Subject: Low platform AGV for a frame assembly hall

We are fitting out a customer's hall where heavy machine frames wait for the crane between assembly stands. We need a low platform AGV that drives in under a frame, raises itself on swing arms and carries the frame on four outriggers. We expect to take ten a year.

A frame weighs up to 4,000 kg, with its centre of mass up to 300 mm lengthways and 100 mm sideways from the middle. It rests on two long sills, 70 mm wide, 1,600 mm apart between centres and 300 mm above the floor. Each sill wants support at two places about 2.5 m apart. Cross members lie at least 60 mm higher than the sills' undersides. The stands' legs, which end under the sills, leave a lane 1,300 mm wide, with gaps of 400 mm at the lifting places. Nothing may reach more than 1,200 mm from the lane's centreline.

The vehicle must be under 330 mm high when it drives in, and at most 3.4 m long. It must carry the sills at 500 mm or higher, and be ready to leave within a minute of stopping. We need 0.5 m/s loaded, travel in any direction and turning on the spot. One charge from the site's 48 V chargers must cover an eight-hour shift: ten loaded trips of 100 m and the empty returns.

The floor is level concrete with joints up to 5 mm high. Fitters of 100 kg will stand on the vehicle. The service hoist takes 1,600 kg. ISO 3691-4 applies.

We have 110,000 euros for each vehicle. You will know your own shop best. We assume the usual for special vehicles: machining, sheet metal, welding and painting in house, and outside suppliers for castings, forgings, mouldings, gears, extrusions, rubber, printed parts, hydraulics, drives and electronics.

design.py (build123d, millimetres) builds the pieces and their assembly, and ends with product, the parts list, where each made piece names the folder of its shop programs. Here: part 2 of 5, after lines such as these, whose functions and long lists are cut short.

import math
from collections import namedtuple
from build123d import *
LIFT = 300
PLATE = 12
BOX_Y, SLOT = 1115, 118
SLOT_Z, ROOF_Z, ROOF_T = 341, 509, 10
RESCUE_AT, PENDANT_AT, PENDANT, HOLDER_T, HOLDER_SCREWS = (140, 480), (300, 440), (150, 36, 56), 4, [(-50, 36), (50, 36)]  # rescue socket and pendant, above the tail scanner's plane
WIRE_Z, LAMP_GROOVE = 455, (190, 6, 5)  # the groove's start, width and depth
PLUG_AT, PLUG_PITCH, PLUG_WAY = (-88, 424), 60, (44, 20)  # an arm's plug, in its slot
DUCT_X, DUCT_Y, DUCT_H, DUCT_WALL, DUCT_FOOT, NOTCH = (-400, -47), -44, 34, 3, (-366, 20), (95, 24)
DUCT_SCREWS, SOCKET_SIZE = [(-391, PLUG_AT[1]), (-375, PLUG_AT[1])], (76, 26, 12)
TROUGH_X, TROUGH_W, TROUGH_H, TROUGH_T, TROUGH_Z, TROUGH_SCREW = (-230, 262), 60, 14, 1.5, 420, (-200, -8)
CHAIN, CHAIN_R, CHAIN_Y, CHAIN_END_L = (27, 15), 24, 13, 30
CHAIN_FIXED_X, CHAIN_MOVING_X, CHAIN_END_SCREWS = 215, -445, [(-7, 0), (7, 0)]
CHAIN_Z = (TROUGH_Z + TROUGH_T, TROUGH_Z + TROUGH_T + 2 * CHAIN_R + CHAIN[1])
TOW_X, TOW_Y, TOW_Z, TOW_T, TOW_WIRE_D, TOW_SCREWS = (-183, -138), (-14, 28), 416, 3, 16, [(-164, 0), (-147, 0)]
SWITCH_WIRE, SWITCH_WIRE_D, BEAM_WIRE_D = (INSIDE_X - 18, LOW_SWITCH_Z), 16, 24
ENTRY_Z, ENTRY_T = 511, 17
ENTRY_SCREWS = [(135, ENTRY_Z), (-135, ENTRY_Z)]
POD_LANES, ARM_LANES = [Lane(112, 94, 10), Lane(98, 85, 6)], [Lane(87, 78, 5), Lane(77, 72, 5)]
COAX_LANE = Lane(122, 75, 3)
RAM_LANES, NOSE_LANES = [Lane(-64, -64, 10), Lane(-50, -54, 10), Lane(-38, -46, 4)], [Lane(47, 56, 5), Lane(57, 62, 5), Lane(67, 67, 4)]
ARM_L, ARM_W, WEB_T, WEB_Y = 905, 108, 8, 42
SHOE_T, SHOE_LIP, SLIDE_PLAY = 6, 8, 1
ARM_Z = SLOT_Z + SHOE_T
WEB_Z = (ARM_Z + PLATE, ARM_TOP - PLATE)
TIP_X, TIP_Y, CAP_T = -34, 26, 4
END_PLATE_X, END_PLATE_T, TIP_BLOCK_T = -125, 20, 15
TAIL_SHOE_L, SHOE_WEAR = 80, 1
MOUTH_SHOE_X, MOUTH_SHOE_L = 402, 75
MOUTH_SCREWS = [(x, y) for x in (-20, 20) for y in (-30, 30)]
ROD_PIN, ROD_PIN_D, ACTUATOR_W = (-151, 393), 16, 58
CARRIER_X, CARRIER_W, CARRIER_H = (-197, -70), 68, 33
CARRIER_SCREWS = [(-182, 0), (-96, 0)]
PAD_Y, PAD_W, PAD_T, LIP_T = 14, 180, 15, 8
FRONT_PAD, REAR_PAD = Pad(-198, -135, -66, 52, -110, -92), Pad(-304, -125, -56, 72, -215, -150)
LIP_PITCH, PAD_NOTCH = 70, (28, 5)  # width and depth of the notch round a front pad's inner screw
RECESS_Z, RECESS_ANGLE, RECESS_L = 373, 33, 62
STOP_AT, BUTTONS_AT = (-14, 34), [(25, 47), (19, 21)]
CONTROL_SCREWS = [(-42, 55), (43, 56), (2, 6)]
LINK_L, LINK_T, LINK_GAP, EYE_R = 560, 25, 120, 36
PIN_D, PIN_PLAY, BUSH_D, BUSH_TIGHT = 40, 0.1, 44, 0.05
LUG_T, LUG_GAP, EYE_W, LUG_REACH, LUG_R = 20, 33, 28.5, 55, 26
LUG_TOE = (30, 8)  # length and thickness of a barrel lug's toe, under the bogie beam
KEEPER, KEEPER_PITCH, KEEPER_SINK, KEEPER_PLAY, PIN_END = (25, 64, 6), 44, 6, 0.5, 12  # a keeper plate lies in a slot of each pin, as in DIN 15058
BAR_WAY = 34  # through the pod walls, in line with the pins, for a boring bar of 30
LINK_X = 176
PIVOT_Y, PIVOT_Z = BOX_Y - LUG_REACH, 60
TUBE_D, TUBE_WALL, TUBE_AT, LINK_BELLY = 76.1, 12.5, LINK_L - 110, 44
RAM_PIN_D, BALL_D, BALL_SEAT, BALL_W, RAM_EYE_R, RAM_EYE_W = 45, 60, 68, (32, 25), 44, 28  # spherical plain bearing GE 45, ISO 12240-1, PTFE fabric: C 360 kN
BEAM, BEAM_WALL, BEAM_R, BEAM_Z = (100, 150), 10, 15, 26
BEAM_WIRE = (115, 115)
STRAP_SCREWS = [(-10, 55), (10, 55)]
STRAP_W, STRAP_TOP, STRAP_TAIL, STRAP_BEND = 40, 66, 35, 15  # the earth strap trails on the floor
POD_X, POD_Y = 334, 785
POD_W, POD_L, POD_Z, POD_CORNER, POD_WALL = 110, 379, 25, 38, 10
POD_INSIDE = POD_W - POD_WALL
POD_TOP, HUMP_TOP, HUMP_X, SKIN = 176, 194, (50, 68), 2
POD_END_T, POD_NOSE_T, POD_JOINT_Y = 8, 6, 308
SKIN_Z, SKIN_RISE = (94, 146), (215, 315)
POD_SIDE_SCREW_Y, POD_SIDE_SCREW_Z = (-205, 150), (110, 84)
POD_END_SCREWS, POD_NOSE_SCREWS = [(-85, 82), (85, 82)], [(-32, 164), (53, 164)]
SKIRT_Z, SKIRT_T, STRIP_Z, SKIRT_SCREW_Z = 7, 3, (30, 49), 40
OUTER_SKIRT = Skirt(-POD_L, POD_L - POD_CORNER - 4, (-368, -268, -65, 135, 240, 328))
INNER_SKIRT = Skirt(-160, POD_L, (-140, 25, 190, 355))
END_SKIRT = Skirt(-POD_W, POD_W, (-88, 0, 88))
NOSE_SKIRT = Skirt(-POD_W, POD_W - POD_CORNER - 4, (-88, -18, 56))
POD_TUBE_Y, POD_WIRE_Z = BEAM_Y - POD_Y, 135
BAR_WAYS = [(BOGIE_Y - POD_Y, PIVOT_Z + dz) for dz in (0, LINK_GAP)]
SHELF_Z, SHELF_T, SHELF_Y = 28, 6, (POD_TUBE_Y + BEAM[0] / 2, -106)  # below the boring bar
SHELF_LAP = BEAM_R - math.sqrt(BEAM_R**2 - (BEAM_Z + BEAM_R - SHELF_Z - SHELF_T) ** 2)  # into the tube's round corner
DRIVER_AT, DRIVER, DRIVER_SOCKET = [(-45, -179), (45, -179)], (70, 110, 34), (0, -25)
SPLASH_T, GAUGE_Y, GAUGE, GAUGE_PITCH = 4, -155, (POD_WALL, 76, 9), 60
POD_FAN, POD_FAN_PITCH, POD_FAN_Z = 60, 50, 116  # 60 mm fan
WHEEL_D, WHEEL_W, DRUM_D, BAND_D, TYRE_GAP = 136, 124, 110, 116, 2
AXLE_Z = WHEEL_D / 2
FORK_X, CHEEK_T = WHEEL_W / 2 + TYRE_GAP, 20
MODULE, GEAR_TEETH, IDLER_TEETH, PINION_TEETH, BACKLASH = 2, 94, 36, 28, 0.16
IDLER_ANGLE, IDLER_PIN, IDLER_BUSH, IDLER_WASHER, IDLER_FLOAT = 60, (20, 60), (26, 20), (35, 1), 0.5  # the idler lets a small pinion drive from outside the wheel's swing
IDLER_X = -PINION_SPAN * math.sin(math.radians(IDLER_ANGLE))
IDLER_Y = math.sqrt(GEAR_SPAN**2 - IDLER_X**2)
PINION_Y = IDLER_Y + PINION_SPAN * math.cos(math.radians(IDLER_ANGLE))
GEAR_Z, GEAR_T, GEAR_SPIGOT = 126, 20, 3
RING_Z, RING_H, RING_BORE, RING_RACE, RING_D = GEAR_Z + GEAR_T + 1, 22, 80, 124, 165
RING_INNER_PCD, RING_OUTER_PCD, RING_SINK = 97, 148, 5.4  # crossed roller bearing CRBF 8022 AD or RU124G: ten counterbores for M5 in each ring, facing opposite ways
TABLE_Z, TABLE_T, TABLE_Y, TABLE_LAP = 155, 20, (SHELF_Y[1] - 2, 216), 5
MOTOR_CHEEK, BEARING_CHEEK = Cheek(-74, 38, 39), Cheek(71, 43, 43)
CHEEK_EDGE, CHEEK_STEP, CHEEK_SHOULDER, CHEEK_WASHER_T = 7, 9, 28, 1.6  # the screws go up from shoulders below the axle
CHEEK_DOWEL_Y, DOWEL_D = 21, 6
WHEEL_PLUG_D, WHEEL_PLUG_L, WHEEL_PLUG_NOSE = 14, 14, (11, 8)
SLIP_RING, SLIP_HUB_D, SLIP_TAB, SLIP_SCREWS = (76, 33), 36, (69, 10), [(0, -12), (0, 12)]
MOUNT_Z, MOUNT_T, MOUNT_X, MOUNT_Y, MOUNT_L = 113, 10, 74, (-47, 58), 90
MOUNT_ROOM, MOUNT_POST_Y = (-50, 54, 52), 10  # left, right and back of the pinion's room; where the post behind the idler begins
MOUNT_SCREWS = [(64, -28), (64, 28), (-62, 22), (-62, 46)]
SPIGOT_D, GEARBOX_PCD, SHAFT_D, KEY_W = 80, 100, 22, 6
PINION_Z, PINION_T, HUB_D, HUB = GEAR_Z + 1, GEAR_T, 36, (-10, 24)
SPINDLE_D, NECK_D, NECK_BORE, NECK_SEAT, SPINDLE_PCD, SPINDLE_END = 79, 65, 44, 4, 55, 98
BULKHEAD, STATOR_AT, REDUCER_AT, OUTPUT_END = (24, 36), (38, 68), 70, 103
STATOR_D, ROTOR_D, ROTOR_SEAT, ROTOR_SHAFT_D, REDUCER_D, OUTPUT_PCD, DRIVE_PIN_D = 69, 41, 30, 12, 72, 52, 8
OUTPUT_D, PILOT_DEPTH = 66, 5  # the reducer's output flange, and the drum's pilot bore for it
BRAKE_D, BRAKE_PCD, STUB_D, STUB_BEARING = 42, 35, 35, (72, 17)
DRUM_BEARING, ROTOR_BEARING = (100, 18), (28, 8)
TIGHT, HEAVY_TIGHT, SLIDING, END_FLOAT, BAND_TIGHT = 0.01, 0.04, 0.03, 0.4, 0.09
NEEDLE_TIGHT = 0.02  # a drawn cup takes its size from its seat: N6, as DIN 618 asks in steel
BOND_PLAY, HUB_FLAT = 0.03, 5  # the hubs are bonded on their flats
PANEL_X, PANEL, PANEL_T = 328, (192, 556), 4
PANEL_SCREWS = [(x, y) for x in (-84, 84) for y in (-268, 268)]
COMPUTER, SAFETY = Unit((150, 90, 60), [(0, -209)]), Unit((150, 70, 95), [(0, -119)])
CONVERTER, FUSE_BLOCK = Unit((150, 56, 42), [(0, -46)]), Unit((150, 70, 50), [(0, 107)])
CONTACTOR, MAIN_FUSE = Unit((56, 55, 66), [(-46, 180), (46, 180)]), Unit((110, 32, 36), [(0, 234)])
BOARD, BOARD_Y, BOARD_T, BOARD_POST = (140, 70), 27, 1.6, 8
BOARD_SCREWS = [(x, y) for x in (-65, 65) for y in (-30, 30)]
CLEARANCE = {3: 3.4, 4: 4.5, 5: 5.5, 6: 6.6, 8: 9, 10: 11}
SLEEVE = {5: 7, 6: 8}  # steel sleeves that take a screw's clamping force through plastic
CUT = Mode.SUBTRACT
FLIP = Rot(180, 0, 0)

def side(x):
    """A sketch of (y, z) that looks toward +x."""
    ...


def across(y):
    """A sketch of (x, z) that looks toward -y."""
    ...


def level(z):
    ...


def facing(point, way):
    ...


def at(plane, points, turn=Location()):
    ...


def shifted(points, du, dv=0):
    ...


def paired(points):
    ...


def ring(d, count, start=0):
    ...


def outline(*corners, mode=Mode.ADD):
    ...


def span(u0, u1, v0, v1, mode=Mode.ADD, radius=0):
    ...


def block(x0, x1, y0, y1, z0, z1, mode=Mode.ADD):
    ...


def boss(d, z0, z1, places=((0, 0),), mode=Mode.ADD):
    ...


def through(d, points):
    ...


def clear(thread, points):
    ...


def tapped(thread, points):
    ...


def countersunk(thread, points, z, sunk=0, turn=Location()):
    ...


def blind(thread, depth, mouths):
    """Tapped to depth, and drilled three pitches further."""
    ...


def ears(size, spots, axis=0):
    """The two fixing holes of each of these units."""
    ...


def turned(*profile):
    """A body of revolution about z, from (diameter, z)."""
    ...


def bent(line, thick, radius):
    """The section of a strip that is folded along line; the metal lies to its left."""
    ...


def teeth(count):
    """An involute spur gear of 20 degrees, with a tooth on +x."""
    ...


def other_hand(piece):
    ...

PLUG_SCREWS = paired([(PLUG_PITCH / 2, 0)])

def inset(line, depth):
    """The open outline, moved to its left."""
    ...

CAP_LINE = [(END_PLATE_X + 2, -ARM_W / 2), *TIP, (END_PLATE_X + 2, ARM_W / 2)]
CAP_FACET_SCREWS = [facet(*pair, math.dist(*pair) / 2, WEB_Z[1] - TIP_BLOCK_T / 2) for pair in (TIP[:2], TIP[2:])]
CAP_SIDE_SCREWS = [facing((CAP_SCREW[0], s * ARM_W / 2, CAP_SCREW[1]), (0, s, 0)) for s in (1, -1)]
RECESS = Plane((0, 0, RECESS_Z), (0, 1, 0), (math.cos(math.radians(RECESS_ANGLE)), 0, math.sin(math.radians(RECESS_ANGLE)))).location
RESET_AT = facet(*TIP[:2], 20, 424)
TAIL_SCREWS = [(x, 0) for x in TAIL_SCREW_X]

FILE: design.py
def tip_shell(profile, notch):
    """A cap over the arm's tip: profile is its side view, notch the recess across its front."""
    with BuildPart() as p:
        with BuildSketch(Plane.XY.offset(ARM_Z)):
            outline(*CAP_LINE)
        extrude(amount=WEB_Z[1] - ARM_Z)
        with BuildSketch(Plane.XZ):
            outline(*profile)
            outline(*notch, mode=CUT)
        extrude(amount=ARM_W, both=True, mode=Mode.INTERSECT)
        with BuildPart(mode=CUT):
            with BuildSketch(Plane.XY.offset(ARM_Z)):
                outline(*inset(CAP_LINE, CAP_T))
            extrude(amount=WEB_Z[1] - ARM_Z)
            with BuildSketch(Plane.XZ):
                outline(*inset(notch, CAP_T))
            extrude(amount=ARM_W, both=True, mode=CUT)
        boss(SLEEVE[6] + 0.3, -CAP_T, 0, CAP_SIDE_SCREWS, CUT)
        boss(SLEEVE[5] + 0.3, -CAP_T, 0, CAP_FACET_SCREWS, CUT)
    return p.part


CAP_BACK = [(0, WEB_Z[1] - 0.3), (-76, WEB_Z[1] - 0.3), (END_PLATE_X + 2, 455), (END_PLATE_X + 2, 372)]


def make_stop_cap():
    slope = [(q.X, q.Z) for q in ((RECESS * Pos(0, s)).position for s in (-4, RECESS_L + 1))]
    with BuildPart() as p:
        add(tip_shell([*CAP_BACK, (-57, 372), (TIP_X, ARM_Z), (0, ARM_Z)], [*slope, (slope[1][0], 447), (3, 473)]))
        boss(16.3, -CAP_T - 1, 1, at(RECESS, [STOP_AT, *BUTTONS_AT]), CUT)
        boss(7, -CAP_T - 5, -1, at(RECESS, CONTROL_SCREWS))
        boss(2.2, -CAP_T - 5, 1, at(RECESS, CONTROL_SCREWS), CUT)
    return p.part


def make_scanner_cap():
    with BuildPart() as p:
        add(tip_shell([*CAP_BACK, (-98, 372), (-60, 400), (0, 402)], [(3, 413), (-9, 420), (-9, 440), (3, 472)]))
        boss(12.3, -CAP_T, 0, [RESET_AT], CUT)
    return p.part


def make_control_plate():
    half = [(TIP_Y, 1), (ARM_W / 2 - 2, RECESS_L - 6), (ARM_W / 2 - 2, RECESS_L)]
    with BuildPart() as p:
        with BuildSketch():
            outline(*half, *((-x, y) for x, y in half[::-1]))
        extrude(amount=SKIN)
        through(16.3, [STOP_AT, *BUTTONS_AT])  # 16 mm panel switches
        through(3.2, CONTROL_SCREWS)
    return p.part


def make_chevron():
    """Keeps the rod pin in the webs."""
    with BuildPart() as p:
        with BuildSketch():
            outline((-224, 488), (-182, 488), (-131, 402), (-146, 362), (-188, 362), (-169, 390))
        extrude(amount=SKIN)
        clear(8, [ROD_PIN])
        through(3, shifted([(-12, 0), (12, 0)], *ROD_PIN))
    return p.part


ROD_PIN_PROFILE = [(0, 0), (ROD_PIN_D - 2, 0), (ROD_PIN_D, 1), (ROD_PIN_D, 2 * WEB_Y - 1), (ROD_PIN_D - 2, 2 * WEB_Y), (0, 2 * WEB_Y)]


def make_rod_pin():
    with BuildPart() as p:
        turned(*ROD_PIN_PROFILE)
        blind(8, 16, [FLIP, level(2 * WEB_Y)])
    return p.part


def make_tail_shoe():
    """Its thickness is fitted to the slot as welded."""
    with BuildPart() as p:
        with BuildSketch() as plan:
            span(-ARM_L, TAIL_SHOE_L - ARM_L, SLIDE_PLAY - SLOT / 2, SLOT / 2 - SLIDE_PLAY)
            chamfer(plan.vertices(), 4)
        extrude(amount=SHOE_T)
        countersunk(5, TAIL_SCREWS, SHOE_T, SHOE_WEAR)
    return p.part


def make_mouth_shoe():
    with BuildPart() as p:
        block(-MOUTH_SHOE_L / 2, MOUTH_SHOE_L / 2, 0.5 - SLOT / 2, SLOT / 2 - 0.5, 0, SHOE_T + SHOE_LIP)
        block(-MOUTH_SHOE_L, MOUTH_SHOE_L, -ARM_W / 2 - SLIDE_PLAY, ARM_W / 2 + SLIDE_PLAY, SHOE_T, 20, CUT)
        tapped(4, MOUTH_SCREWS)
    return p.part


CHAIN_FIXED_SCREWS, CHAIN_MOVING_SCREWS = (shifted(CHAIN_END_SCREWS, x, CHAIN_Y) for x in (CHAIN_FIXED_X, CHAIN_MOVING_X))
DUCT_SEAT = -41


def make_chain_trough():
    """Lies on the actuator and carries the energy chain"""
    y, top = TROUGH_W / 2, TROUGH_Z + TROUGH_H
    with BuildPart() as p:
        extrude(side(TROUGH_X[0]) * bent([(-y, top), (-y, TROUGH_Z), (y, TROUGH_Z), (y, top)], TROUGH_T, TROUGH_T), amount=TROUGH_X[1] - TROUGH_X[0])
        clear(4, at(level(top), [TROUGH_SCREW, *CHAIN_FIXED_SCREWS]))
    return p.part


def make_tow_bar():
    """Draws the energy chain along with the actuator's rod"""
    line = [(CHAIN_MOVING_X - CHAIN_END_L / 2, CHAIN_Z[1]), (TOW_X[0], CHAIN_Z[1]), (TOW_X[0], TOW_Z), (TOW_X[1], TOW_Z)]
    with BuildPart() as p:
        extrude(across(TOW_Y[1]) * bent(line, TOW_T, TOW_T), amount=TOW_Y[1] - TOW_Y[0])
        boss(4, CHAIN_Z[1], CHAIN_Z[1] + TOW_T, CHAIN_MOVING_SCREWS, CUT)
        boss(CLEARANCE[4], TOW_Z, TOW_Z + TOW_T, TOW_SCREWS, CUT)
        boss(TOW_WIRE_D, 0, TOW_T, at(side(TOW_X[0]), [(0, WIRE_Z)]), CUT)
    return p.part


def make_lead_duct():
    """Runs outside the arm's web, and brings the arm's socket to the opening in the wall as the arm goes in"""
    z, wall, (foot, foot_h) = PLUG_AT[1], 1 - SLOT / 2, DUCT_FOOT
    room = SOCKET_SIZE[1] / 2 + 0.3
    with BuildPart() as p:
        block(*DUCT_X, wall, DUCT_Y, z - DUCT_H / 2, z + DUCT_H / 2)
        block(DUCT_X[0], foot, DUCT_Y, -ACTUATOR_W / 2, z - foot_h / 2, z + foot_h / 2)
        block(foot + 4, DUCT_X[1] - DUCT_WALL + 0.3, wall, DUCT_Y - DUCT_WALL, z - room, z + room, CUT)
        block(foot + 4, foot + 40, wall, DUCT_Y, z - foot_h / 2, z + foot_h / 2, CUT)
        boss(CLEARANCE[4], -20, 20, at(across(DUCT_SEAT), DUCT_SCREWS), CUT)
        boss(9.5, 0, 20, at(across(DUCT_SEAT), DUCT_SCREWS), CUT)
    return p.part


def make_pad_carrier():
    with BuildPart() as p:
        with BuildSketch() as plan:
            span(*CARRIER_X, -CARRIER_W / 2, CARRIER_W / 2)
            chamfer(plan.vertices().group_by(Axis.X)[-1], 12)
        extrude(amount=CARRIER_H)
        clear(10, CARRIER_SCREWS)
    return p.part


def lip_screws(pad):
    return [(pad.screw, PAD_Y + s * LIP_PITCH / 2) for s in (1, -1)]


def pad_plan(pad, start):
    half = [(pad.inner, PAD_W / 2), (pad.corner, PAD_W / 2), (pad.outer, pad.nose / 2)]
    with BuildSketch() as plan:
        outline(*((x, PAD_Y - y) for x, y in half), *((x, PAD_Y + y) for x, y in half[::-1]))
        span(start, 0, -PAD_W, PAD_W, Mode.INTERSECT)
    return plan.sketch


def load_pad(pad, notch=0):
    inner, outer = CARRIER_SCREWS
    with BuildPart() as p:
        extrude(pad_plan(pad, pad.inner), amount=PAD_T)
        if notch:
            with BuildSketch(Plane.XY.offset(PAD_T)):
                SlotCenterPoint((pad.inner, inner[1]), inner, PAD_NOTCH[0])
            extrude(amount=-notch, mode=CUT)
        countersunk(10, [inner], PAD_T - notch)
        countersunk(10, [outer], PAD_T)
        tapped(8, lip_screws(pad))
    return p.part


def pad_lip(pad):
    with BuildPart() as p:
        extrude(pad_plan(pad, pad.lip), amount=LIP_T)
        countersunk(8, lip_screws(pad), LIP_T)
    return p.part


def make_front_pad():
    return load_pad(FRONT_PAD, PAD_NOTCH[1])


def make_rear_pad():
    return load_pad(REAR_PAD)


def make_front_lip():
    return pad_lip(FRONT_PAD)


def make_rear_lip():
    return pad_lip(REAR_PAD)


# ---- Swing arms

LUG_PINS = [(0, s * LINK_GAP / 2) for s in (1, -1)]
LINK_PINS = [(0, 0), (LINK_L, 0)]
PIN_L = 2 * LUG_T + LUG_GAP
KEEPER_HOLES = [(0, s * KEEPER_PITCH / 2) for s in (1, -1)]


def keeper_x(d):
    """The middle of the keeper of a pin of this diameter, toward the lug's foot."""
    return KEEPER_SINK - d / 2 - KEEPER_PLAY - KEEPER[0] / 2


def lug(eyes, d, low, high, knee=35):
    """Its foot, from low to high, reaches the top and bottom plates of the box or beam that it stands on; the foot's weld bevel is left out"""
    bottom, top = min(eyes[-1][1] - EYE_R, low), eyes[0][1] + EYE_R
    with BuildPart() as p:
        with BuildSketch() as plan:
            outline((-LUG_REACH, low), (-35, bottom), (EYE_R, bottom), (EYE_R, top), (-knee, max(top, high)), (-LUG_REACH, high))
            fillet(plan.vertices().group_by(Axis.X)[-1], LUG_R)
        extrude(amount=LUG_T)
        through(d, eyes)
        tapped(8, [q for _, y in eyes for q in shifted(KEEPER_HOLES, keeper_x(d), y)])  # from the finished bore, through both lugs of a fork
    return p.part


def make_body_lug():
    return lug(LUG_PINS, PIN_D, -94, 91)


def make_rod_lug():
    """Its top is flush with the roof, and bears on the whole of its edge. Its slope clears the bar that bores the lower pins' lugs."""
    return lug([(0, 0)], RAM_PIN_D, PIVOT_Z + LIFT + LINK_GAP - ROOF_Z - ROOF_T, 151, 42)


def make_bogie_lug():
    return lug(LUG_PINS, PIN_D, -86, 48)


def make_barrel_lug():
    """Its toe is coped to the beam's round corner, and leads the cylinder's push into the bottom flange."""
    (length, thick), under = LUG_TOE, BEAM_Z - PIVOT_Z
    with BuildPart() as p:
        add(lug([(0, 0)], RAM_PIN_D, under - thick, 108))
        with BuildSketch():
            span(-LUG_REACH - length, -LUG_REACH, under - thick, under + BEAM_R)
            with Locations((-LUG_REACH - BEAM[0] / 2, under + BEAM[1] / 2)):
                RectangleRounded(*BEAM, BEAM_R, mode=CUT)
        extrude(amount=LUG_T)
    return p.part


def make_upper_link():
    with BuildPart() as p:
        with BuildSketch():
            with Locations((LINK_L / 2, 0)):
                SlotCenterToCenter(LINK_L, 2 * EYE_R)
        extrude(amount=LINK_T)
        through(BUSH_D, LINK_PINS)
    return p.part


def make_lower_link():
    """Deepest where the torsion tube bends it."""
    half = [(-EYE_R, EYE_R), (60, EYE_R), (TUBE_AT - 50, LINK_BELLY), (TUBE_AT + 40, LINK_BELLY), (LINK_L - 10, EYE_R), (LINK_L + EYE_R, EYE_R)]
    with BuildPart() as p:
        with BuildSketch() as plan:
            outline(*((x, -y) for x, y in half), *half[::-1])
            ends = plan.vertices().group_by(Axis.X)
            fillet(ends[0] + ends[-1], EYE_R - 1)
        extrude(amount=LINK_T)
        through(BUSH_D, LINK_PINS)
    return p.part


def make_torsion_tube():
    with BuildPart() as p:
        with BuildSketch():
            Circle(TUBE_D / 2)
            Circle(TUBE_D / 2 - TUBE_WALL, mode=CUT)
        extrude(amount=LINK_X - LINK_T / 2, both=True)
    return p.part


BUSH_END, BUSH_SEAT, JOURNAL = EYE_W / 2, BUSH_D + BUSH_TIGHT, PIN_D - PIN_PLAY
BUSH_PROFILE = [(PIN_D + 1, -BUSH_END), (BUSH_D - 1, -BUSH_END), (BUSH_SEAT, 1 - BUSH_END), (BUSH_SEAT, BUSH_END - 0.5), (BUSH_D - 1, BUSH_END), (PIN_D + 1, BUSH_END), (PIN_D, BUSH_END - 0.5), (PIN_D, 0.5 - BUSH_END)]
RAM_JOURNAL = RAM_PIN_D - 0.04
PIN_PROFILE, RAM_PIN_PROFILE = ([(0, -PIN_L), (d - 3, -PIN_L), (journal, 1.5 - PIN_L), (journal, PIN_END - 1.5), (d - 3, PIN_END), (0, PIN_END)] for d, journal in ((PIN_D, JOURNAL), (RAM_PIN_D, RAM_JOURNAL)))
PIN_SLOT = (-KEEPER_PLAY / 2, KEEPER[2] + KEEPER_PLAY / 2)
PIN_BAND = (-LUG_T - LUG_GAP - 2, 2 - LUG_T)  # hardened; the slot and the thread stay soft


def make_bush():
    with BuildPart() as p:
        turned(*BUSH_PROFILE)
    return p.part


def slotted_pin(profile, d):
    with BuildPart() as p:
        turned(*profile)
        block(-d, KEEPER_SINK - d / 2, -d, d, *PIN_SLOT, CUT)
    return p.part


def make_pivot_pin():
    with BuildPart() as p:
        add(slotted_pin(PIN_PROFILE, PIN_D))
        boss(6, PIN_END - 8, PIN_END, mode=CUT)  # grease nipple, DIN 71412
        boss(5, -PIN_L / 2 - 4, PIN_END, mode=CUT)
        boss(3.5, 0, PIN_D, at(across(0), [(0, -PIN_L / 2)]), CUT)
    return p.part


def make_ram_pin():
    return slotted_pin(RAM_PIN_PROFILE, RAM_PIN_D)


def make_keeper():
    with BuildPart() as p:
        with BuildSketch():
            RectangleRounded(*KEEPER[:2], 3)
        extrude(amount=KEEPER[2])
        clear(8, KEEPER_HOLES)
    return p.part


BEAM_MIDDLE = BEAM_Z + BEAM[1] / 2


def hollow_beam(half, ways):
    with BuildPart() as p:
        with BuildSketch(Plane.YZ):
            RectangleRounded(*BEAM, BEAM_R)
            RectangleRounded(BEAM[0] - 2 * BEAM_WALL, BEAM[1] - 2 * BEAM_WALL, BEAM_R - BEAM_WALL, mode=CUT)
        extrude(amount=half, both=True)
        boss(BEAM_WIRE_D, 0, BEAM_WALL, at(across(BEAM[0] / 2), shifted(ways, 0, -BEAM_MIDDLE)), CUT)
    return p.part


def make_bogie_beam():
    with BuildPart() as p:
        add(hollow_beam(POD_X - POD_W, paired([BEAM_WIRE])))
        boss(5, -BEAM_WALL, 0, at(across(-BEAM[0] / 2), shifted(STRAP_SCREWS, 0, -BEAM_MIDDLE)), CUT)
    return p.part


def make_pod_tube():
    """Carries the beam on to the pod's outer wall."""
    return hollow_beam(POD_INSIDE, [(0, POD_WIRE_Z)])


def make_earth_strap():
    """Longer than its height, so that its tail lies on the floor."""
    with BuildPart() as p:
        extrude(side(-STRAP_W / 2) * bent([(0, STRAP_TAIL), (0, 0), (STRAP_TOP, 0)], SKIRT_T, STRAP_BEND), amount=STRAP_W)
        fillet(p.edges().filter_by(Axis.Z).group_by(Axis.Y)[-1] + p.edges().filter_by(Axis.Y).group_by(Axis.Z)[-1], 3)
        clear(5, STRAP_SCREWS)
    return p.part


# ---- Pods

POD_CHAMFER = [(POD_W, POD_L - POD_CORNER), (POD_W - POD_CORNER, POD_L)]
COVER_TOP = POD_TOP + SKIN
HUMP = [(HUMP_X[1], COVER_TOP), (HUMP_X[0], HUMP_TOP), (-HUMP_X[0], HUMP_TOP), (-HUMP_X[1], COVER_TOP)]
COVER_SIDE_SCREWS, SKIN_SCREWS = ([(y, z) for y in POD_SIDE_SCREW_Y] for z in POD_SIDE_SCREW_Z)
GAUGE_SCREWS = [(0, s * GAUGE_PITCH / 2) for s in (1, -1)]
POD_FAN_SCREWS = [(s * POD_FAN_PITCH / 2, -s * POD_FAN_PITCH / 2) for s in (-1, 1)]


def skirt_screws(skirt):
    return [(u, SKIRT_SCREW_Z) for u in skirt.screws]


def pod_wall(end, top, notch):
    with BuildPart() as p:
        with BuildSketch():
            span(-POD_L, end, POD_Z, top)
            span(notch, TABLE_Y[1] + 1, TABLE_Z, top, CUT)
            with Locations(*BAR_WAYS):
                Circle(BAR_WAY / 2, mode=CUT)
        extrude(amount=POD_WALL)
    return p.part


def make_pod_inner_wall():
    with BuildPart() as p:
        add(pod_wall(POD_L, POD_TOP, TABLE_Y[0] - 1))
        through(50, [(POD_TUBE_Y, BEAM_WIRE[1])])
        tapped(5, skirt_screws(INNER_SKIRT))
    return p.part


def make_pod_outer_wall():
    with BuildPart() as p:
        add(pod_wall(POD_JOINT_Y, POD_TOP - 3, BAR_WAYS[1][0] - BAR_WAY / 2 - 1))
        blind(5, 13, [facing((GAUGE_Y + y, TABLE_Z, POD_WALL / 2), (0, 1, 0)) for _, y in GAUGE_SCREWS])
        tapped(8, COVER_SIDE_SCREWS + SKIN_SCREWS)
        tapped(5, skirt_screws(OUTER_SKIRT)[:-1])
    return p.part


def make_pod_end_plate():
    with BuildPart() as p:
        with BuildSketch():
            span(-POD_INSIDE, POD_INSIDE, POD_Z, POD_TOP - 3)
        extrude(amount=POD_END_T)
        tapped(6, POD_END_SCREWS)
        tapped(5, skirt_screws(END_SKIRT))
    return p.part


def make_left_pod_nose():
    with BuildPart() as p:
        extrude(level(POD_Z) * bent([(POD_W, POD_JOINT_Y), *POD_CHAMFER, (-POD_INSIDE, POD_L)], POD_NOSE_T, POD_NOSE_T), amount=POD_TOP - 3 - POD_Z)
        boss(6, 0, POD_NOSE_T, at(across(POD_L), POD_NOSE_SCREWS), CUT)
        boss(5, 0, POD_NOSE_T, at(across(POD_L), skirt_screws(NOSE_SKIRT)), CUT)
        boss(5, -POD_NOSE_T, 0, at(side(POD_W), skirt_screws(OUTER_SKIRT)[-1:]), CUT)
    return p.part


def make_right_pod_nose():
    return other_hand(make_left_pod_nose())


def make_pod_shelf():
    with BuildPart() as p:
        with BuildSketch():
            span(-POD_INSIDE, POD_INSIDE, SHELF_Y[0] - SHELF_LAP, SHELF_Y[1])
        extrude(amount=SHELF_T)
        tapped(4, ears(DRIVER, DRIVER_AT, 1))
    return p.part


def make_splash_wall():
    """Parts the drivers' bay from the wheel well, into which its fan blows"""
    with BuildPart() as p:
        with BuildSketch():
            span(-POD_INSIDE, POD_INSIDE, SHELF_Z, TABLE_Z)
        extrude(amount=SPLASH_T)
        through(POD_FAN - 4, [(0, POD_FAN_Z)])
        tapped(4, shifted(POD_FAN_SCREWS, 0, POD_FAN_Z))
    return p.part


def skin_edge(gap):
    return [(-POD_L, SKIN_Z[0] + gap), *((y, z + gap) for y, z in zip(SKIN_RISE, SKIN_Z)), (POD_L - POD_CORNER, SKIN_Z[1] + gap)]


def make_pod_skin():
    with BuildPart() as p:
        with BuildSketch():
            outline(*skin_edge(-0.3), (POD_L - POD_CORNER, POD_Z), (-POD_L, POD_Z))
        extrude(amount=SKIN)
        clear(8, SKIN_SCREWS)
        clear(5, skirt_screws(OUTER_SKIRT))
    return p.part


def make_left_pod_cover():
    x, corner = POD_W + SKIN, POD_L - POD_CORNER
    with BuildPart() as p:
        extrude(across(POD_L) * bent([(x, SKIN_Z[0]), (x, COVER_TOP), *HUMP, (-POD_W, COVER_TOP)], SKIN, SKIN), amount=2 * POD_L)
        with BuildSketch(Plane(side(POD_W))):
            outline(*skin_edge(0.3), (corner, POD_Z), (-POD_L, POD_Z))
        extrude(amount=SKIN, mode=CUT)
        with BuildSketch():
            outline((x, corner), (POD_W - 3, corner), (POD_W - 3, corner + 3), (POD_W - POD_CORNER, POD_L), (x, POD_L))
        extrude(amount=HUMP_TOP, mode=CUT)
        boss(CLEARANCE[8], 0, SKIN, at(side(POD_W), COVER_SIDE_SCREWS), CUT)
    return p.part


def make_right_pod_cover():
    return other_hand(make_left_pod_cover())


def make_cover_end():
    with BuildPart() as p:
        with BuildSketch() as face:
            outline((POD_W + SKIN, 70), (POD_W + SKIN, COVER_TOP), *HUMP, (-POD_W, COVER_TOP), (-POD_W, 70))
            chamfer(face.vertices().group_by(Axis.Y)[0], 8)
        extrude(amount=SKIN)
        clear(6, POD_END_SCREWS)
    return p.part

def make_left_cover_nose():
    y, low = POD_L + SKIN, SKIN_Z[1]
    start, bend, _ = inset([*POD_CHAMFER, (-POD_W, POD_L)], -SKIN)
    with BuildPart() as p:
        extrude(level(low) * bent([start, bend, (-POD_W, y)], SKIN, SKIN), amount=COVER_TOP - low)
        with BuildSketch(Plane(across(y))):
            outline(*HUMP)
        extrude(amount=SKIN)
        with BuildSketch(Plane(across(y))):
            outline((-POD_W, low), (-30, low), (-54, POD_TOP - 6), (-POD_W, POD_TOP - 6))
        extrude(amount=SKIN, mode=CUT)
        boss(CLEARANCE[6], 0, SKIN, at(across(y), POD_NOSE_SCREWS), CUT)
    return p.part


def make_right_cover_nose():
    return other_hand(make_left_cover_nose())


def skirt_strip(skirt, low, thick):
    with BuildPart() as p:
        with BuildSketch():
            span(skirt.start, skirt.end, low, STRIP_Z[1])
        extrude(amount=thick)
        clear(5, skirt_screws(skirt))
    return p.part


def make_outer_skirt():
    return skirt_strip(OUTER_SKIRT, SKIRT_Z, SKIRT_T)


def make_inner_skirt():
    return skirt_strip(INNER_SKIRT, SKIRT_Z, SKIRT_T)


def make_end_skirt():
    return skirt_strip(END_SKIRT, SKIRT_Z, SKIRT_T)


def make_nose_skirt():
    return skirt_strip(NOSE_SKIRT, SKIRT_Z, SKIRT_T)


def make_outer_strip():
    return skirt_strip(OUTER_SKIRT, STRIP_Z[0], SKIN)


def make_inner_strip():
    return skirt_strip(INNER_SKIRT, STRIP_Z[0], SKIN)


def make_end_strip():
    return skirt_strip(END_SKIRT, STRIP_Z[0], SKIN)


def make_nose_strip():
    return skirt_strip(NOSE_SKIRT, STRIP_Z[0], SKIN)


# ---- Steering

RING_OUTER_SCREWS, RING_INNER_SCREWS = ring(RING_OUTER_PCD, 10, 18), ring(RING_INNER_PCD, 10, 18)
GEARBOX_SCREWS = ring(GEARBOX_PCD, 4, 45)
CHEEK_X = FORK_X + CHEEK_T / 2
MOTOR_CHEEK_SCREWS, BEARING_CHEEK_SCREWS = ([(c.x, s * c.y) for s in (1, -1)] for c in (MOTOR_CHEEK, BEARING_CHEEK))
CHEEK_DOWELS = paired([(CHEEK_X, s * CHEEK_DOWEL_Y) for s in (1, -1)])
RING_SEAT, RING_SEAT_D = RING_Z + RING_H - TABLE_Z, RING_D + 0.1
MESH_NIPPLE = tuple(v * GEAR_TEETH / (GEAR_TEETH + IDLER_TEETH) for v in (IDLER_X, IDLER_Y))
GEAR_TOP = GEAR_T + 1 + GEAR_SPIGOT
LEAD_GROOVE, LEAD_GROOVE_W, LEAD_FLOOR = (-CHEEK_X, 14), WHEEL_PLUG_D, 15
TYRE_ROOM, TYRE_ROOM_R = [(40, 6), (29, WHEEL_D + TYRE_GAP - GEAR_Z)], 6  # half width and depth of each step


def make_module_plate():
    """Welded into the pod; the wheel pushes the slewing ring up into its seat."""
    reach, width = SLIP_TAB
    with BuildPart() as p:
        with BuildSketch():
            span(-POD_INSIDE - TABLE_LAP, POD_INSIDE + TABLE_LAP, *TABLE_Y)
            Circle(RING_RACE / 2 + 2, mode=CUT)
            span(0, reach + 2, -width / 2 - 0.2, width / 2 + 0.2, CUT)
        extrude(amount=TABLE_T)
        boss(RING_SEAT_D, 0, RING_SEAT, mode=CUT)
        through(30, [(0, PINION_Y)])
        through(IDLER_PIN[0] + SLIDING, [(IDLER_X, IDLER_Y)])
        tapped(5, RING_OUTER_SCREWS)
        countersunk(8, shifted(MOUNT_SCREWS, 0, PINION_Y), TABLE_T)
        tapped(6, [MESH_NIPPLE])
    return p.part


GEAR_D, GEAR_PILOT = MODULE * (GEAR_TEETH + 2), RING_BORE - SLIDING
GEAR_BLANK = [(0, 0), (GEAR_D, 0), (GEAR_D, GEAR_T), (RING_RACE - 4, GEAR_T), (RING_RACE - 4, GEAR_T + 1), (GEAR_PILOT, GEAR_T + 1), (GEAR_PILOT, GEAR_TOP - 0.5), (RING_BORE - 1, GEAR_TOP), (0, GEAR_TOP)]


def make_steering_gear():
    """Also the crown of the fork and the tyre's mudguard. The slip ring's leads lie in the groove in its top, and end in the wheel's socket."""
    with BuildPart() as p:
        turned(*GEAR_BLANK)
        extrude(teeth(GEAR_TEETH), amount=2 * GEAR_T, mode=Mode.INTERSECT)
        for half, depth in TYRE_ROOM:
            with BuildSketch():
                RectangleRounded(2 * FORK_X, 2 * half, TYRE_ROOM_R)
            extrude(amount=depth, mode=CUT)
        with BuildSketch(Plane.XY.offset(LEAD_FLOOR)):
            with Locations((sum(LEAD_GROOVE) / 2, 0)):
                SlotCenterToCenter(LEAD_GROOVE[1] - LEAD_GROOVE[0], LEAD_GROOVE_W)
        extrude(amount=GEAR_T, mode=CUT)
        through(LEAD_GROOVE_W, [(-CHEEK_X, 0)])
        blind(5, 10, at(level(GEAR_T + 1), RING_INNER_SCREWS))
        tapped(4, SLIP_SCREWS)
        tapped(8, MOTOR_CHEEK_SCREWS + BEARING_CHEEK_SCREWS)
        through(DOWEL_D, CHEEK_DOWELS)
    return p.part


def gear_blank(count, bore, hub):
    tip = MODULE * (count + 2)
    return [(bore + 1, hub[0]), (HUB_D, hub[0]), (HUB_D, 0), (tip, 0), (tip, PINION_T), (HUB_D, PINION_T), (HUB_D, hub[1]), (bore, hub[1]), (bore, hub[0] + 0.5)]


def meshed(way, turn, driver, follower):
    """How far a gear is turned to mesh with one that is turned so far, and from which it lies this way."""
    return way + 180 - 180 / follower + (way - turn) * driver / follower


KEYWAY = SHAFT_D / 2 + 2.8  # DIN 6885, 6 x 6
IDLER_BORE, IDLER_HUB = IDLER_BUSH[0] - NEEDLE_TIGHT, (MOUNT_Z + MOUNT_T + IDLER_WASHER[1] - PINION_Z, TABLE_Z - IDLER_FLOAT - PINION_Z)
PINION_BLANK, IDLER_BLANK = gear_blank(PINION_TEETH, SHAFT_D, HUB), gear_blank(IDLER_TEETH, IDLER_BORE, IDLER_HUB)
IDLER_TURN = meshed(math.degrees(math.atan2(IDLER_Y, IDLER_X)), 0, GEAR_TEETH, IDLER_TEETH)
PINION_TURN = meshed(90 - IDLER_ANGLE, IDLER_TURN, IDLER_TEETH, PINION_TEETH)
HUB_WAY, SPIGOT_SEAT = 42, 4
IDLER_PIN_AT, IDLER_PIN_Z, IDLER_SEAT_D = (IDLER_X, IDLER_Y - PINION_Y), TABLE_Z + TABLE_T - IDLER_PIN[1], IDLER_PIN[0] - HEAVY_TIGHT


def make_pinion():
    with BuildPart() as p:
        turned(*PINION_BLANK)
        extrude(teeth(PINION_TEETH), amount=HUB[1], both=True, mode=Mode.INTERSECT)
        block(0, KEYWAY, -KEY_W / 2, KEY_W / 2, *HUB, CUT)
    return p.part


def make_idler():
    """Runs on a needle bush; its pin stands in the mount and in the module plate."""
    with BuildPart() as p:
        turned(*IDLER_BLANK)
        extrude(teeth(IDLER_TEETH), amount=IDLER_HUB[1], both=True, mode=Mode.INTERSECT)
    return p.part


def pinion_room():
    (left, right, back), side_out, front = MOUNT_ROOM, -MOUNT_X - 20, MOUNT_Y[0] - 20
    with BuildSketch() as room:
        outline((right, front), (right, back), (left, back), (left, MOUNT_POST_Y), (side_out, MOUNT_POST_Y), (side_out, front))
        fillet(room.vertices().group_by(Axis.Y)[-1], 10)
    return room.sketch


def make_gearmotor_mount():
    """With the module plate it houses the pinion and carries the idler."""
    height = TABLE_Z - MOUNT_Z
    with BuildPart() as p:
        block(-MOUNT_X, MOUNT_X, *MOUNT_Y, 0, height)
        extrude(level(MOUNT_T) * pinion_room(), amount=height, mode=CUT)
        through(HUB_WAY, [(0, 0)])
        boss(SPIGOT_D, 0, SPIGOT_SEAT, mode=CUT)
        boss(IDLER_SEAT_D, IDLER_PIN_Z - MOUNT_Z, MOUNT_T, [IDLER_PIN_AT], CUT)
        countersunk(6, GEARBOX_SCREWS, MOUNT_T)
        blind(8, 18, at(level(height), MOUNT_SCREWS))
    return p.part


# ---- Wheel drive

SPINDLE_SCREWS, DRIVE_PINS, BRAKE_SCREWS = ring(SPINDLE_PCD, 6), ring(OUTPUT_PCD, 4), ring(BRAKE_PCD, 2)
REDUCER_SCREWS = [facing((s * SPINDLE_D / 2, 0, 84), (s, 0, 0)) for s in (1, -1)]
LEAD_AT, SENSOR_LEAD_AT, LEAD_WAY_D, LEAD_SLOT, CHEEK_FLOOR = (0, 27), (-6.5, 26), 11, (18, 23), 3
CHEEK_TOP, DOWEL_SEAT = GEAR_Z - AXLE_Z, 13
DRUM_START, DRUM_END, DRUM_FACE = TYRE_GAP, OUTPUT_END + 1, TYRE_GAP + WHEEL_W
STUB_START = DRUM_FACE + TYRE_GAP
STUB_END = STUB_START + STUB_BEARING[1]
STUB_SEAT, STUB_RELIEF = STUB_END + END_FLOAT - 2 * FORK_X, (62, 0.5)


def cheek_plan(size, stock=0):
    wide, narrow = size.y + CHEEK_EDGE, size.y - CHEEK_STEP
    with BuildSketch() as plan:
        span(-wide, wide, -CHEEK_SHOULDER - stock, CHEEK_TOP + stock)
        span(-narrow, narrow, -size.foot, 0)
        chamfer(plan.vertices().group_by(Axis.Y)[0], 8)
    return plan.sketch


def cheek(size):
    """Its top is milled square, and dowelled to the gear. With its two screws and those of the other cheek out, the wheel drops from the pod."""
    edge = lambda y, z: [facing((s * y, CHEEK_TOP, z), (0, 1, 0)) for s in (1, -1)]
    with BuildPart() as p:
        extrude(cheek_plan(size), amount=CHEEK_T)
        boss(CLEARANCE[8], -CHEEK_TOP - CHEEK_SHOULDER, 0, edge(size.y, FORK_X + CHEEK_T - abs(size.x)), CUT)
        boss(DOWEL_D, -DOWEL_SEAT, 0, edge(CHEEK_DOWEL_Y, CHEEK_T / 2), CUT)
    return p.part


def make_motor_cheek():
    """Also the cap and the heat sink of the hub: the leads come down inside it, from the plug in its top."""
    (width, reach), mouth = LEAD_SLOT, [facing((0, CHEEK_TOP, CHEEK_T / 2), (0, 1, 0))]
    with BuildPart() as p:
        add(cheek(MOTOR_CHEEK))
        boss(NECK_D, CHEEK_T - NECK_SEAT, CHEEK_T, mode=CUT)
        with BuildSketch(Plane.XY.offset(CHEEK_FLOOR)):
            Circle(NECK_BORE / 2)
            SlotCenterPoint((0, reach / 2), (0, reach), width)
        extrude(amount=CHEEK_T, mode=CUT)
        boss(LEAD_WAY_D, NECK_BORE / 2 - CHEEK_TOP, 0, mouth, CUT)
        boss(WHEEL_PLUG_D, -WHEEL_PLUG_L, 0, mouth, CUT)
        countersunk(5, SPINDLE_SCREWS, 0, turn=FLIP)
    return p.part


def make_bearing_cheek():
    with BuildPart() as p:
        add(cheek(BEARING_CHEEK))
        boss(STUB_BEARING[0] + SLIDING, CHEEK_T - STUB_SEAT, CHEEK_T, mode=CUT)
        boss(STUB_RELIEF[0], CHEEK_T - STUB_SEAT - STUB_RELIEF[1], CHEEK_T, mode=CUT)
    return p.part


NECK_END = DRUM_START + DRUM_BEARING[1] + 1
SPINDLE_PROFILE = [
    (NECK_BORE + 1, -NECK_SEAT), (NECK_D - 1, -NECK_SEAT), (NECK_D - SLIDING, 0.5 - NECK_SEAT), (NECK_D - SLIDING, NECK_END), (SPINDLE_D - 1, NECK_END), (SPINDLE_D, NECK_END + 0.5), (SPINDLE_D, SPINDLE_END),
    (REDUCER_D + 1, SPINDLE_END), (REDUCER_D, SPINDLE_END - 0.5), (REDUCER_D, REDUCER_AT), (STATOR_D, REDUCER_AT), (STATOR_D, STATOR_AT[0]), (STATOR_D - 4, STATOR_AT[0]), (STATOR_D - 4, BULKHEAD[1]),
    (24, BULKHEAD[1]), (24, BULKHEAD[0] + ROTOR_BEARING[1]), (ROTOR_BEARING[0], BULKHEAD[0] + ROTOR_BEARING[1]), (ROTOR_BEARING[0], BULKHEAD[0]), (NECK_BORE, BULKHEAD[0]), (NECK_BORE, 0.5 - NECK_SEAT)]


def make_spindle():
    with BuildPart() as p:
        turned(*SPINDLE_PROFILE)
        blind(5, 16, at(level(-NECK_SEAT), SPINDLE_SCREWS, FLIP))
        boss(3, *BULKHEAD, BRAKE_SCREWS, CUT)
        boss(5.8, -NECK_SEAT, BULKHEAD[1], [LEAD_AT], CUT)
        boss(3.6, -NECK_SEAT, BULKHEAD[1], [SENSOR_LEAD_AT], CUT)
        boss(CLEARANCE[5], -6, 1, REDUCER_SCREWS, CUT)
    return p.part


STUB_JOURNAL, DRUM_SEAT = STUB_D + HEAVY_TIGHT, DRUM_BEARING[0] - HEAVY_TIGHT
PILOT_AT = DRUM_END - PILOT_DEPTH
DRUM_PROFILE = [
    (DRUM_BEARING[0] + 1, DRUM_START), (DRUM_D + BAND_TIGHT, DRUM_START), (DRUM_D + BAND_TIGHT, DRUM_FACE - 2), (DRUM_D - 1, DRUM_FACE), (STUB_JOURNAL, DRUM_FACE), (STUB_JOURNAL, STUB_END - 1),
    (STUB_D - 1, STUB_END), (0, STUB_END), (0, DRUM_END), (OUTPUT_D, DRUM_END), (OUTPUT_D, PILOT_AT + 0.5), (OUTPUT_D + 1, PILOT_AT), (94, PILOT_AT),
    (94, DRUM_START + DRUM_BEARING[1]), (DRUM_SEAT, DRUM_START + DRUM_BEARING[1]), (DRUM_SEAT, DRUM_START + 0.5)]


def make_drum():
    """Its pilot centres the reducer's output flange, so the four pins that turn it pass on torque only."""
    with BuildPart() as p:
        turned(*DRUM_PROFILE)
        boss(DRIVE_PIN_D, DRUM_END, DRUM_FACE, DRIVE_PINS, CUT)
    return p.part


ROTOR_JOURNAL, HUB_SEAT = ROTOR_SHAFT_D + TIGHT, ROTOR_SHAFT_D - BOND_PLAY
HUB_FLATS = [(3, BULKHEAD[0]), (REDUCER_AT - 1, 90)]
ROTOR_SHAFT_PROFILE = [
    (0, 3), (ROTOR_SHAFT_D - 1, 3), (HUB_SEAT, 4), (HUB_SEAT, BULKHEAD[0] - 1), (ROTOR_JOURNAL, BULKHEAD[0]), (ROTOR_JOURNAL, BULKHEAD[0] + ROTOR_BEARING[1]), (16, BULKHEAD[0] + ROTOR_BEARING[1]), (16, 40), (ROTOR_SEAT - 1, 40), (ROTOR_SEAT - 0.04, 40.5), (ROTOR_SEAT - 0.04, 66),
    (34, 66), (34, 68), (HUB_SEAT, 68), (HUB_SEAT, 89), (ROTOR_SHAFT_D - 1, 90), (0, 90)]


def make_rotor_shaft():
    with BuildPart() as p:
        turned(*ROTOR_SHAFT_PROFILE)
        for start, end in HUB_FLATS:
            block(HUB_FLAT, ROTOR_SHAFT_D, -ROTOR_SHAFT_D, ROTOR_SHAFT_D, start, end, CUT)
    return p.part


# ---- Centre bay

PANEL_UNITS = (COMPUTER, SAFETY, CONVERTER, FUSE_BLOCK, CONTACTOR, MAIN_FUSE)
UNIT_SCREWS = [q for unit in PANEL_UNITS for q in ears(*unit)]


def make_control_panel():
    with BuildPart() as p:
        with BuildSketch():
            RectangleRounded(*PANEL, 6)
        extrude(amount=PANEL_T)
        clear(6, PANEL_SCREWS)
        tapped(4, UNIT_SCREWS)
        tapped(3, shifted(BOARD_SCREWS, 0, BOARD_Y))
    return p.part


def make_distribution_board():
    with BuildPart() as p:
        with BuildSketch():
            Rectangle(*BOARD)
        extrude(amount=BOARD_T)
        through(3.2, BOARD_SCREWS)
    return p.part


# ---- Bought parts

NUT_T = 4


def make_screw(name):
    kind, size = name.split()
    d, length = map(float, size.lstrip("M").split("x"))
    with BuildPart() as p:
        if kind == "ISO10642":
            top = 0
            turned((0, -length), (d, -length), (d, -0.62 * d), (2.24 * d, 0), (0, 0))
        elif kind == "TAPPING":
            top, head = 0.83 * d, 1.89 * d
            turned((0, -length), (0.2 * d, -length), (d, 0.8 * d - length), (d, 0), (head, 0), (head, 0.58 * top), (0.67 * head, top), (0, top))
        elif kind == "ISO4762":
            top, head = d, {3: 5.5, 4: 7, 5: 8.5, 6: 10, 8: 13, 10: 16}[d]
            turned((0, -length), (d, -length), (d, 0), (head, 0), (head, top), (0, top))
        else:
            top, head = 0.55 * d, 1.75 * d if d > 5 else 1.9 * d
            turned((0, -length), (d, -length), (d, 0), (head, 0), (head, 0.15 * top), (0.88 * head, 0.45 * top), (0.68 * head, 0.78 * top), (0.42 * head, top), (0, top))
        with BuildSketch(Plane.XY.offset(top)):
            RegularPolygon(0.34 * d, 6)
        extrude(amount=-0.35 * d, mode=CUT)
    return p.part


def make_hexagon_bolt(size):
    d, length = map(float, size.split()[1].lstrip("M").split("x"))
    flats, head = {8: (13, 5.3)}[d]
    with BuildPart() as p:
        with BuildSketch():
            RegularPolygon(flats / 2, 6, major_radius=False)
        extrude(amount=head)
        boss(d, -length, 0)
    return p.part


def make_sleeve(bore, d, z0, z1):
    """A bearing's ring, a washer, a stator or a rotor."""
    with BuildPart() as p:
        turned((bore, z0), (d, z0), (d, z1), (bore, z1))
    return p.part


def make_race(bore, track, d, width, outer):
    gap = 0.1 * outer
    low, high = width / 3 - gap, 2 * width / 3 + gap
    wall = d if outer else bore
    with BuildPart() as p:
        turned((wall, 0), (track + gap, 0), (track + gap, low), (track + 8 + gap, low), (track + 8 + gap, high), (track + gap, high), (track + gap, width), (wall, width))
    return p.part


def make_sealing_ring(bore, hub, d):
    """Clamped with its spacer against a bearing's inner ring; its lip runs on the outer ring."""
    top = TYRE_GAP
    with BuildPart() as p:
        turned((bore, 0), (hub, 0), (hub, top - 0.8), (d, top - 0.8), (d, top - 0.1), (d - 1, top - 0.1), (d - 1, top - 0.5), (hub, top - 0.5), (hub, top), (bore, top))
    return p.part


def make_parallel_pin(d, length):
    """ISO 2338 or ISO 8734"""
    with BuildPart() as p:
        boss(d, 0, length)
        chamfer(p.edges().filter_by(GeomType.CIRCLE), d / 10)
    return p.part


def make_dowel(d, z0, z1):
    with BuildPart() as p:
        boss(d, z0, z1)
    return p.part


def make_grommet(d, wall, barb=2):
    """Lines a hole in a wall that lies below z = 0."""
    with BuildPart() as p:
        turned((d - 4, -wall - 1.5), (d + 2 * barb, -wall - 1.5), (d + 2 * barb, -wall), (d, -wall), (d, 0), (d + 4, 0), (d + 4, 1.5), (d - 4, 1.5))
    return p.part


def make_chain_end():
    width, height = CHAIN
    with BuildPart() as p:
        block(-CHAIN_END_L / 2, CHAIN_END_L / 2, -width / 2, width / 2, 0, height)
        block(-CHAIN_END_L, CHAIN_END_L, 3 - width / 2, width / 2 - 3, 3, height, CUT)
        clear(4, CHAIN_END_SCREWS)
    return p.part


def make_arm_socket():
    length, width, height = SOCKET_SIZE
    with BuildPart() as p:
        block(-length / 2, length / 2, -width / 2, width / 2, -height, 0)
        with BuildSketch():
            Trapezoid(40, 16, 80)
        extrude(amount=-8, mode=CUT)
        tapped(4, PLUG_SCREWS)
    return p.part


def make_arm_plug():
    """Its flange lies on the outside of the wall."""
    with BuildPart() as p:
        with BuildSketch(Plane.XY.offset(PLATE)):
            RectangleRounded(SOCKET_SIZE[0], 30, 4)
        extrude(amount=4)
        with BuildSketch(Plane.XY.offset(PLATE)):
            RectangleRounded(44, SOCKET_SIZE[1], 4)
        extrude(amount=18)
        with BuildSketch(Plane.XY.offset(PLATE)):
            Trapezoid(39.4, 15.6, 80)
        extrude(amount=-PLATE - 7.5)
        clear(4, PLUG_SCREWS)
    return p.part


def make_motor_plug():
    with BuildPart() as p:
        turned((16, 0), (21, 0), (21, 12), (18, 13), (18, 24), (12, 28), (0, 28), (0, 8), (16, 8))
    return p.part


def make_wheel_plug():
    """Stands in the motor cheek, and mates as the wheel is raised onto its dowels."""
    d, length = WHEEL_PLUG_NOSE
    with BuildPart() as p:
        turned((0, -WHEEL_PLUG_L), (WHEEL_PLUG_D - BOND_PLAY, -WHEEL_PLUG_L), (WHEEL_PLUG_D - BOND_PLAY, 0), (d, 0), (d, length - 1), (d - 2, length), (0, length))
        block(d / 2 - 1, d, -d, d, 0, length, CUT)
    return p.part


def make_wheel_socket():
    """Its leads leave sideways, into the gear's groove."""
    d, length = WHEEL_PLUG_NOSE
    with BuildPart() as p:
        boss(WHEEL_PLUG_D - BOND_PLAY, 0, GEAR_T)
        with BuildSketch():
            Circle(d / 2 + 0.2)
            span(d / 2 - 0.8, d, -d, d, CUT)
        extrude(amount=length + 0.5, mode=CUT)
    return p.part


def make_rescue_pendant():
    """Lies on its side; its buttons lower the front, lower the rear and free the wheels."""
    w, d, h = PENDANT
    with BuildPart() as p:
        with BuildSketch():
            RectangleRounded(w, d, 6)
        extrude(amount=h)
        boss(22, 0, 6, at(across(d / 2), [(x, h - 19) for x in (-40, 0, 40)], FLIP))
    return p.part


def make_pendant_holder():
    w, d, h = PENDANT
    with BuildPart() as p:
        block(-w / 2 - 1 - HOLDER_T, w / 2 + 1 + HOLDER_T, 0, d + 2 + 2 * HOLDER_T, -HOLDER_T, 20)
        block(-w / 2, w / 2, 0, HOLDER_T, 0, h - 6)
        block(-w / 2 - 1, w / 2 + 1, HOLDER_T, d + 2 + HOLDER_T, 0, h, CUT)
        with Locations(*at(across(HOLDER_T), HOLDER_SCREWS, FLIP)):
            CounterSinkHole(CLEARANCE[5] / 2, 5.6, HOLDER_T, 90)
    return p.part


def make_cable_entry():
    with BuildPart() as p:
        block(-145, 145, ENTRY_Z - 12, ENTRY_Z + 12, 0, ENTRY_T)
        for lanes, sides in ((POD_LANES + ARM_LANES + [COAX_LANE], (1, -1)), (RAM_LANES + NOSE_LANES, (1,))):
            for lane in lanes:
                through(lane.d + 0.2, [(s * lane.wall, ENTRY_Z) for s in sides])
        clear(5, ENTRY_SCREWS)
    return p.part


def make_grease_nipple():
    """Angled: its head points along +x."""
    with BuildPart() as p:
        turned((0, -5.5), (6, -5.5), (6, 0), (9, 0), (9, 11), (0, 11))
        boss(4.8, 0, 9, at(side(0), [(0, 7)]))
        boss(6.5, 9, 13, at(side(0), [(0, 7)]))
    return p.part


def make_tyre():
    """The tread, as it is cast on its steel band."""
    with BuildPart() as p:
        turned((BAND_D, DRUM_START), (WHEEL_D - 4, DRUM_START), (WHEEL_D, DRUM_START + 2), (WHEEL_D, DRUM_FACE - 2), (WHEEL_D - 4, DRUM_FACE), (BAND_D, DRUM_FACE))
    return p.part


def make_slewing_outer_ring():
    with BuildPart() as p:
        turned((RING_RACE, 0), (RING_D - 0.03, 0), (RING_D - 0.03, RING_H), (RING_RACE, RING_H), (RING_RACE, RING_H / 2 + 6), (RING_RACE + 12, RING_H / 2), (RING_RACE, RING_H / 2 - 6))
        with Locations(*at(level(0), RING_OUTER_SCREWS, FLIP)):
            CounterBoreHole(CLEARANCE[5] / 2, 4.75, RING_SINK)
    return p.part


def make_slewing_inner_ring():
    race = RING_RACE - 0.1
    with BuildPart() as p:
        turned((RING_BORE, 0), (race, 0), (race, RING_H / 2 - 6), (race + 12, RING_H / 2), (race, RING_H / 2 + 6), (race, RING_H), (RING_BORE, RING_H))
        with Locations(*at(level(RING_H), RING_INNER_SCREWS)):
            CounterBoreHole(CLEARANCE[5] / 2, 4.75, RING_SINK)
    return p.part


def make_slip_rotor():
    """Stands on the gear; its foot lies in the groove, where its leads leave."""
    with BuildPart() as p:
        turned((0, 0), (SLIP_HUB_D, 0), (SLIP_HUB_D, 14), (64, 14), (64, 18), (SLIP_HUB_D, 18), (SLIP_HUB_D, SLIP_RING[1]), (0, SLIP_RING[1]))
        block(-14, 14, 0.2 - LEAD_GROOVE_W / 2, LEAD_GROOVE_W / 2 - 0.2, LEAD_FLOOR - GEAR_TOP + 0.5, 0)
        clear(4, SLIP_SCREWS)
    return p.part


def make_slip_stator():
    """Its tab lies in a notch of the module plate."""
    (d, height), (reach, width), hub = SLIP_RING, SLIP_TAB, SLIP_HUB_D + 0.1
    with BuildPart() as p:
        turned((hub, 2), (d, 2), (d, height), (hub, height), (hub, 18.05), (64.1, 18.05), (64.1, 13.95), (hub, 13.95))
        block(d / 2 - 2, reach, -width / 2, width / 2, 21, 24)
    return p.part


def make_load_sensor():
    w, length, h = GAUGE
    with BuildPart() as p:
        block(-w / 2, w / 2, -length / 2, length / 2, 0, h)
        block(-w, w, -20, 20, 0, 1, CUT)
        clear(5, GAUGE_SCREWS)
    return p.part


def make_steering_gearmotor():
    """Flange at z = 0; the servo with its brake and encoder lies along +y."""
    motor = [facing((0, 0, -50), (0, 1, 0))]
    with BuildPart() as p:
        with BuildSketch():
            RectangleRounded(MOUNT_L, MOUNT_L, 10)
        extrude(amount=-90)
        boss(SPIGOT_D - 0.04, 0, 3)
        boss(58, 43, 70, motor)
        with BuildSketch(Plane(motor[0]).offset(70)):
            RectangleRounded(60, 60, 8)
        extrude(amount=112)
        boss(52, 182, 208, motor)
        block(-16, 16, 149, 174, -20, -4)
        boss(30.1, -40, 3, mode=CUT)
        boss(6, -12, 0, GEARBOX_SCREWS, CUT)
    return p.part


SHAFT_END = PINION_Z + HUB[1] - MOUNT_Z - 0.5


def make_steering_output():
    seat = PINION_Z + HUB[0] - MOUNT_Z
    with BuildPart() as p:
        turned((0, -40), (30, -40), (30, seat), (SHAFT_D - 0.02, seat), (SHAFT_D - 0.02, SHAFT_END), (0, SHAFT_END))
        block(0, KEYWAY - 0.3, 0.01 - KEY_W / 2, KEY_W / 2 - 0.01, seat, SHAFT_END - 0.5)
        boss(6, SHAFT_END - 16, SHAFT_END, mode=CUT)
    return p.part


def make_reducer_ring():
    with BuildPart() as p:
        turned((22.1, REDUCER_AT), (REDUCER_D - 0.02, REDUCER_AT), (REDUCER_D - 0.02, SPINDLE_END), (62.1, SPINDLE_END), (62.1, 95.1), (66.1, 95.1), (66.1, 91), (22.1, 91))
        boss(5, -14, 1, REDUCER_SCREWS, CUT)
    return p.part


def make_reducer_input():
    with BuildPart() as p:
        add(make_sleeve(ROTOR_SHAFT_D, 22, REDUCER_AT - 2, 91))
        block(HUB_FLAT + BOND_PLAY, 6.5, -4, 4, REDUCER_AT, 91)
    return p.part


def make_reducer_output():
    with BuildPart() as p:
        turned((0, 91.1), (66, 91.1), (66, 95), (62, 95), (62, SPINDLE_END + 0.5), (OUTPUT_D - SLIDING, SPINDLE_END + 0.5), (OUTPUT_D - SLIDING, OUTPUT_END), (0, OUTPUT_END))
        boss(DRIVE_PIN_D + 0.2, OUTPUT_END - 8, OUTPUT_END, DRIVE_PINS, CUT)
    return p.part


def make_brake_body():
    with BuildPart() as p:
        turned((13, 4), (BRAKE_D, 4), (BRAKE_D, BULKHEAD[0]), (26, BULKHEAD[0]), (26, 20.1), (29, 20.1), (29, 15.9), (13, 15.9))
        clear(3, BRAKE_SCREWS)
    return p.part


def make_brake_disc():
    with BuildPart() as p:
        turned((ROTOR_SHAFT_D, 16), (28.8, 16), (28.8, 20), (16, 20), (16, BULKHEAD[0]), (ROTOR_SHAFT_D, BULKHEAD[0]))
        block(HUB_FLAT + BOND_PLAY, 6.5, -4, 4, 16, BULKHEAD[0])
    return p.part


def make_wheel_encoder():
    with BuildPart() as p:
        turned((0, -3), (BRAKE_D, -3), (BRAKE_D, 4), (14, 4), (14, -1), (0, -1))
        block(-BRAKE_D, BRAKE_D, 13, BRAKE_D, -3, 4, CUT)
        clear(3, BRAKE_SCREWS)
    return p.part


def ram_eye(z):
    with BuildSketch(Plane.YZ) as eye:
        with Locations((0, z)):
            Circle(RAM_EYE_R)
        span(-30, 30, z, z + (60 if z == 0 else -60))
        with Locations((0, z)):
            Circle(BALL_SEAT / 2, mode=CUT)
    extrude(eye.sketch, amount=RAM_EYE_W / 2, both=True)


def make_eye_ball():
    with BuildPart() as p:
        Sphere(BALL_D / 2)
        Cylinder(BALL_D, BALL_W[0], mode=Mode.INTERSECT)
        Cylinder(RAM_PIN_D / 2, BALL_W[0], mode=CUT)
    return p.part
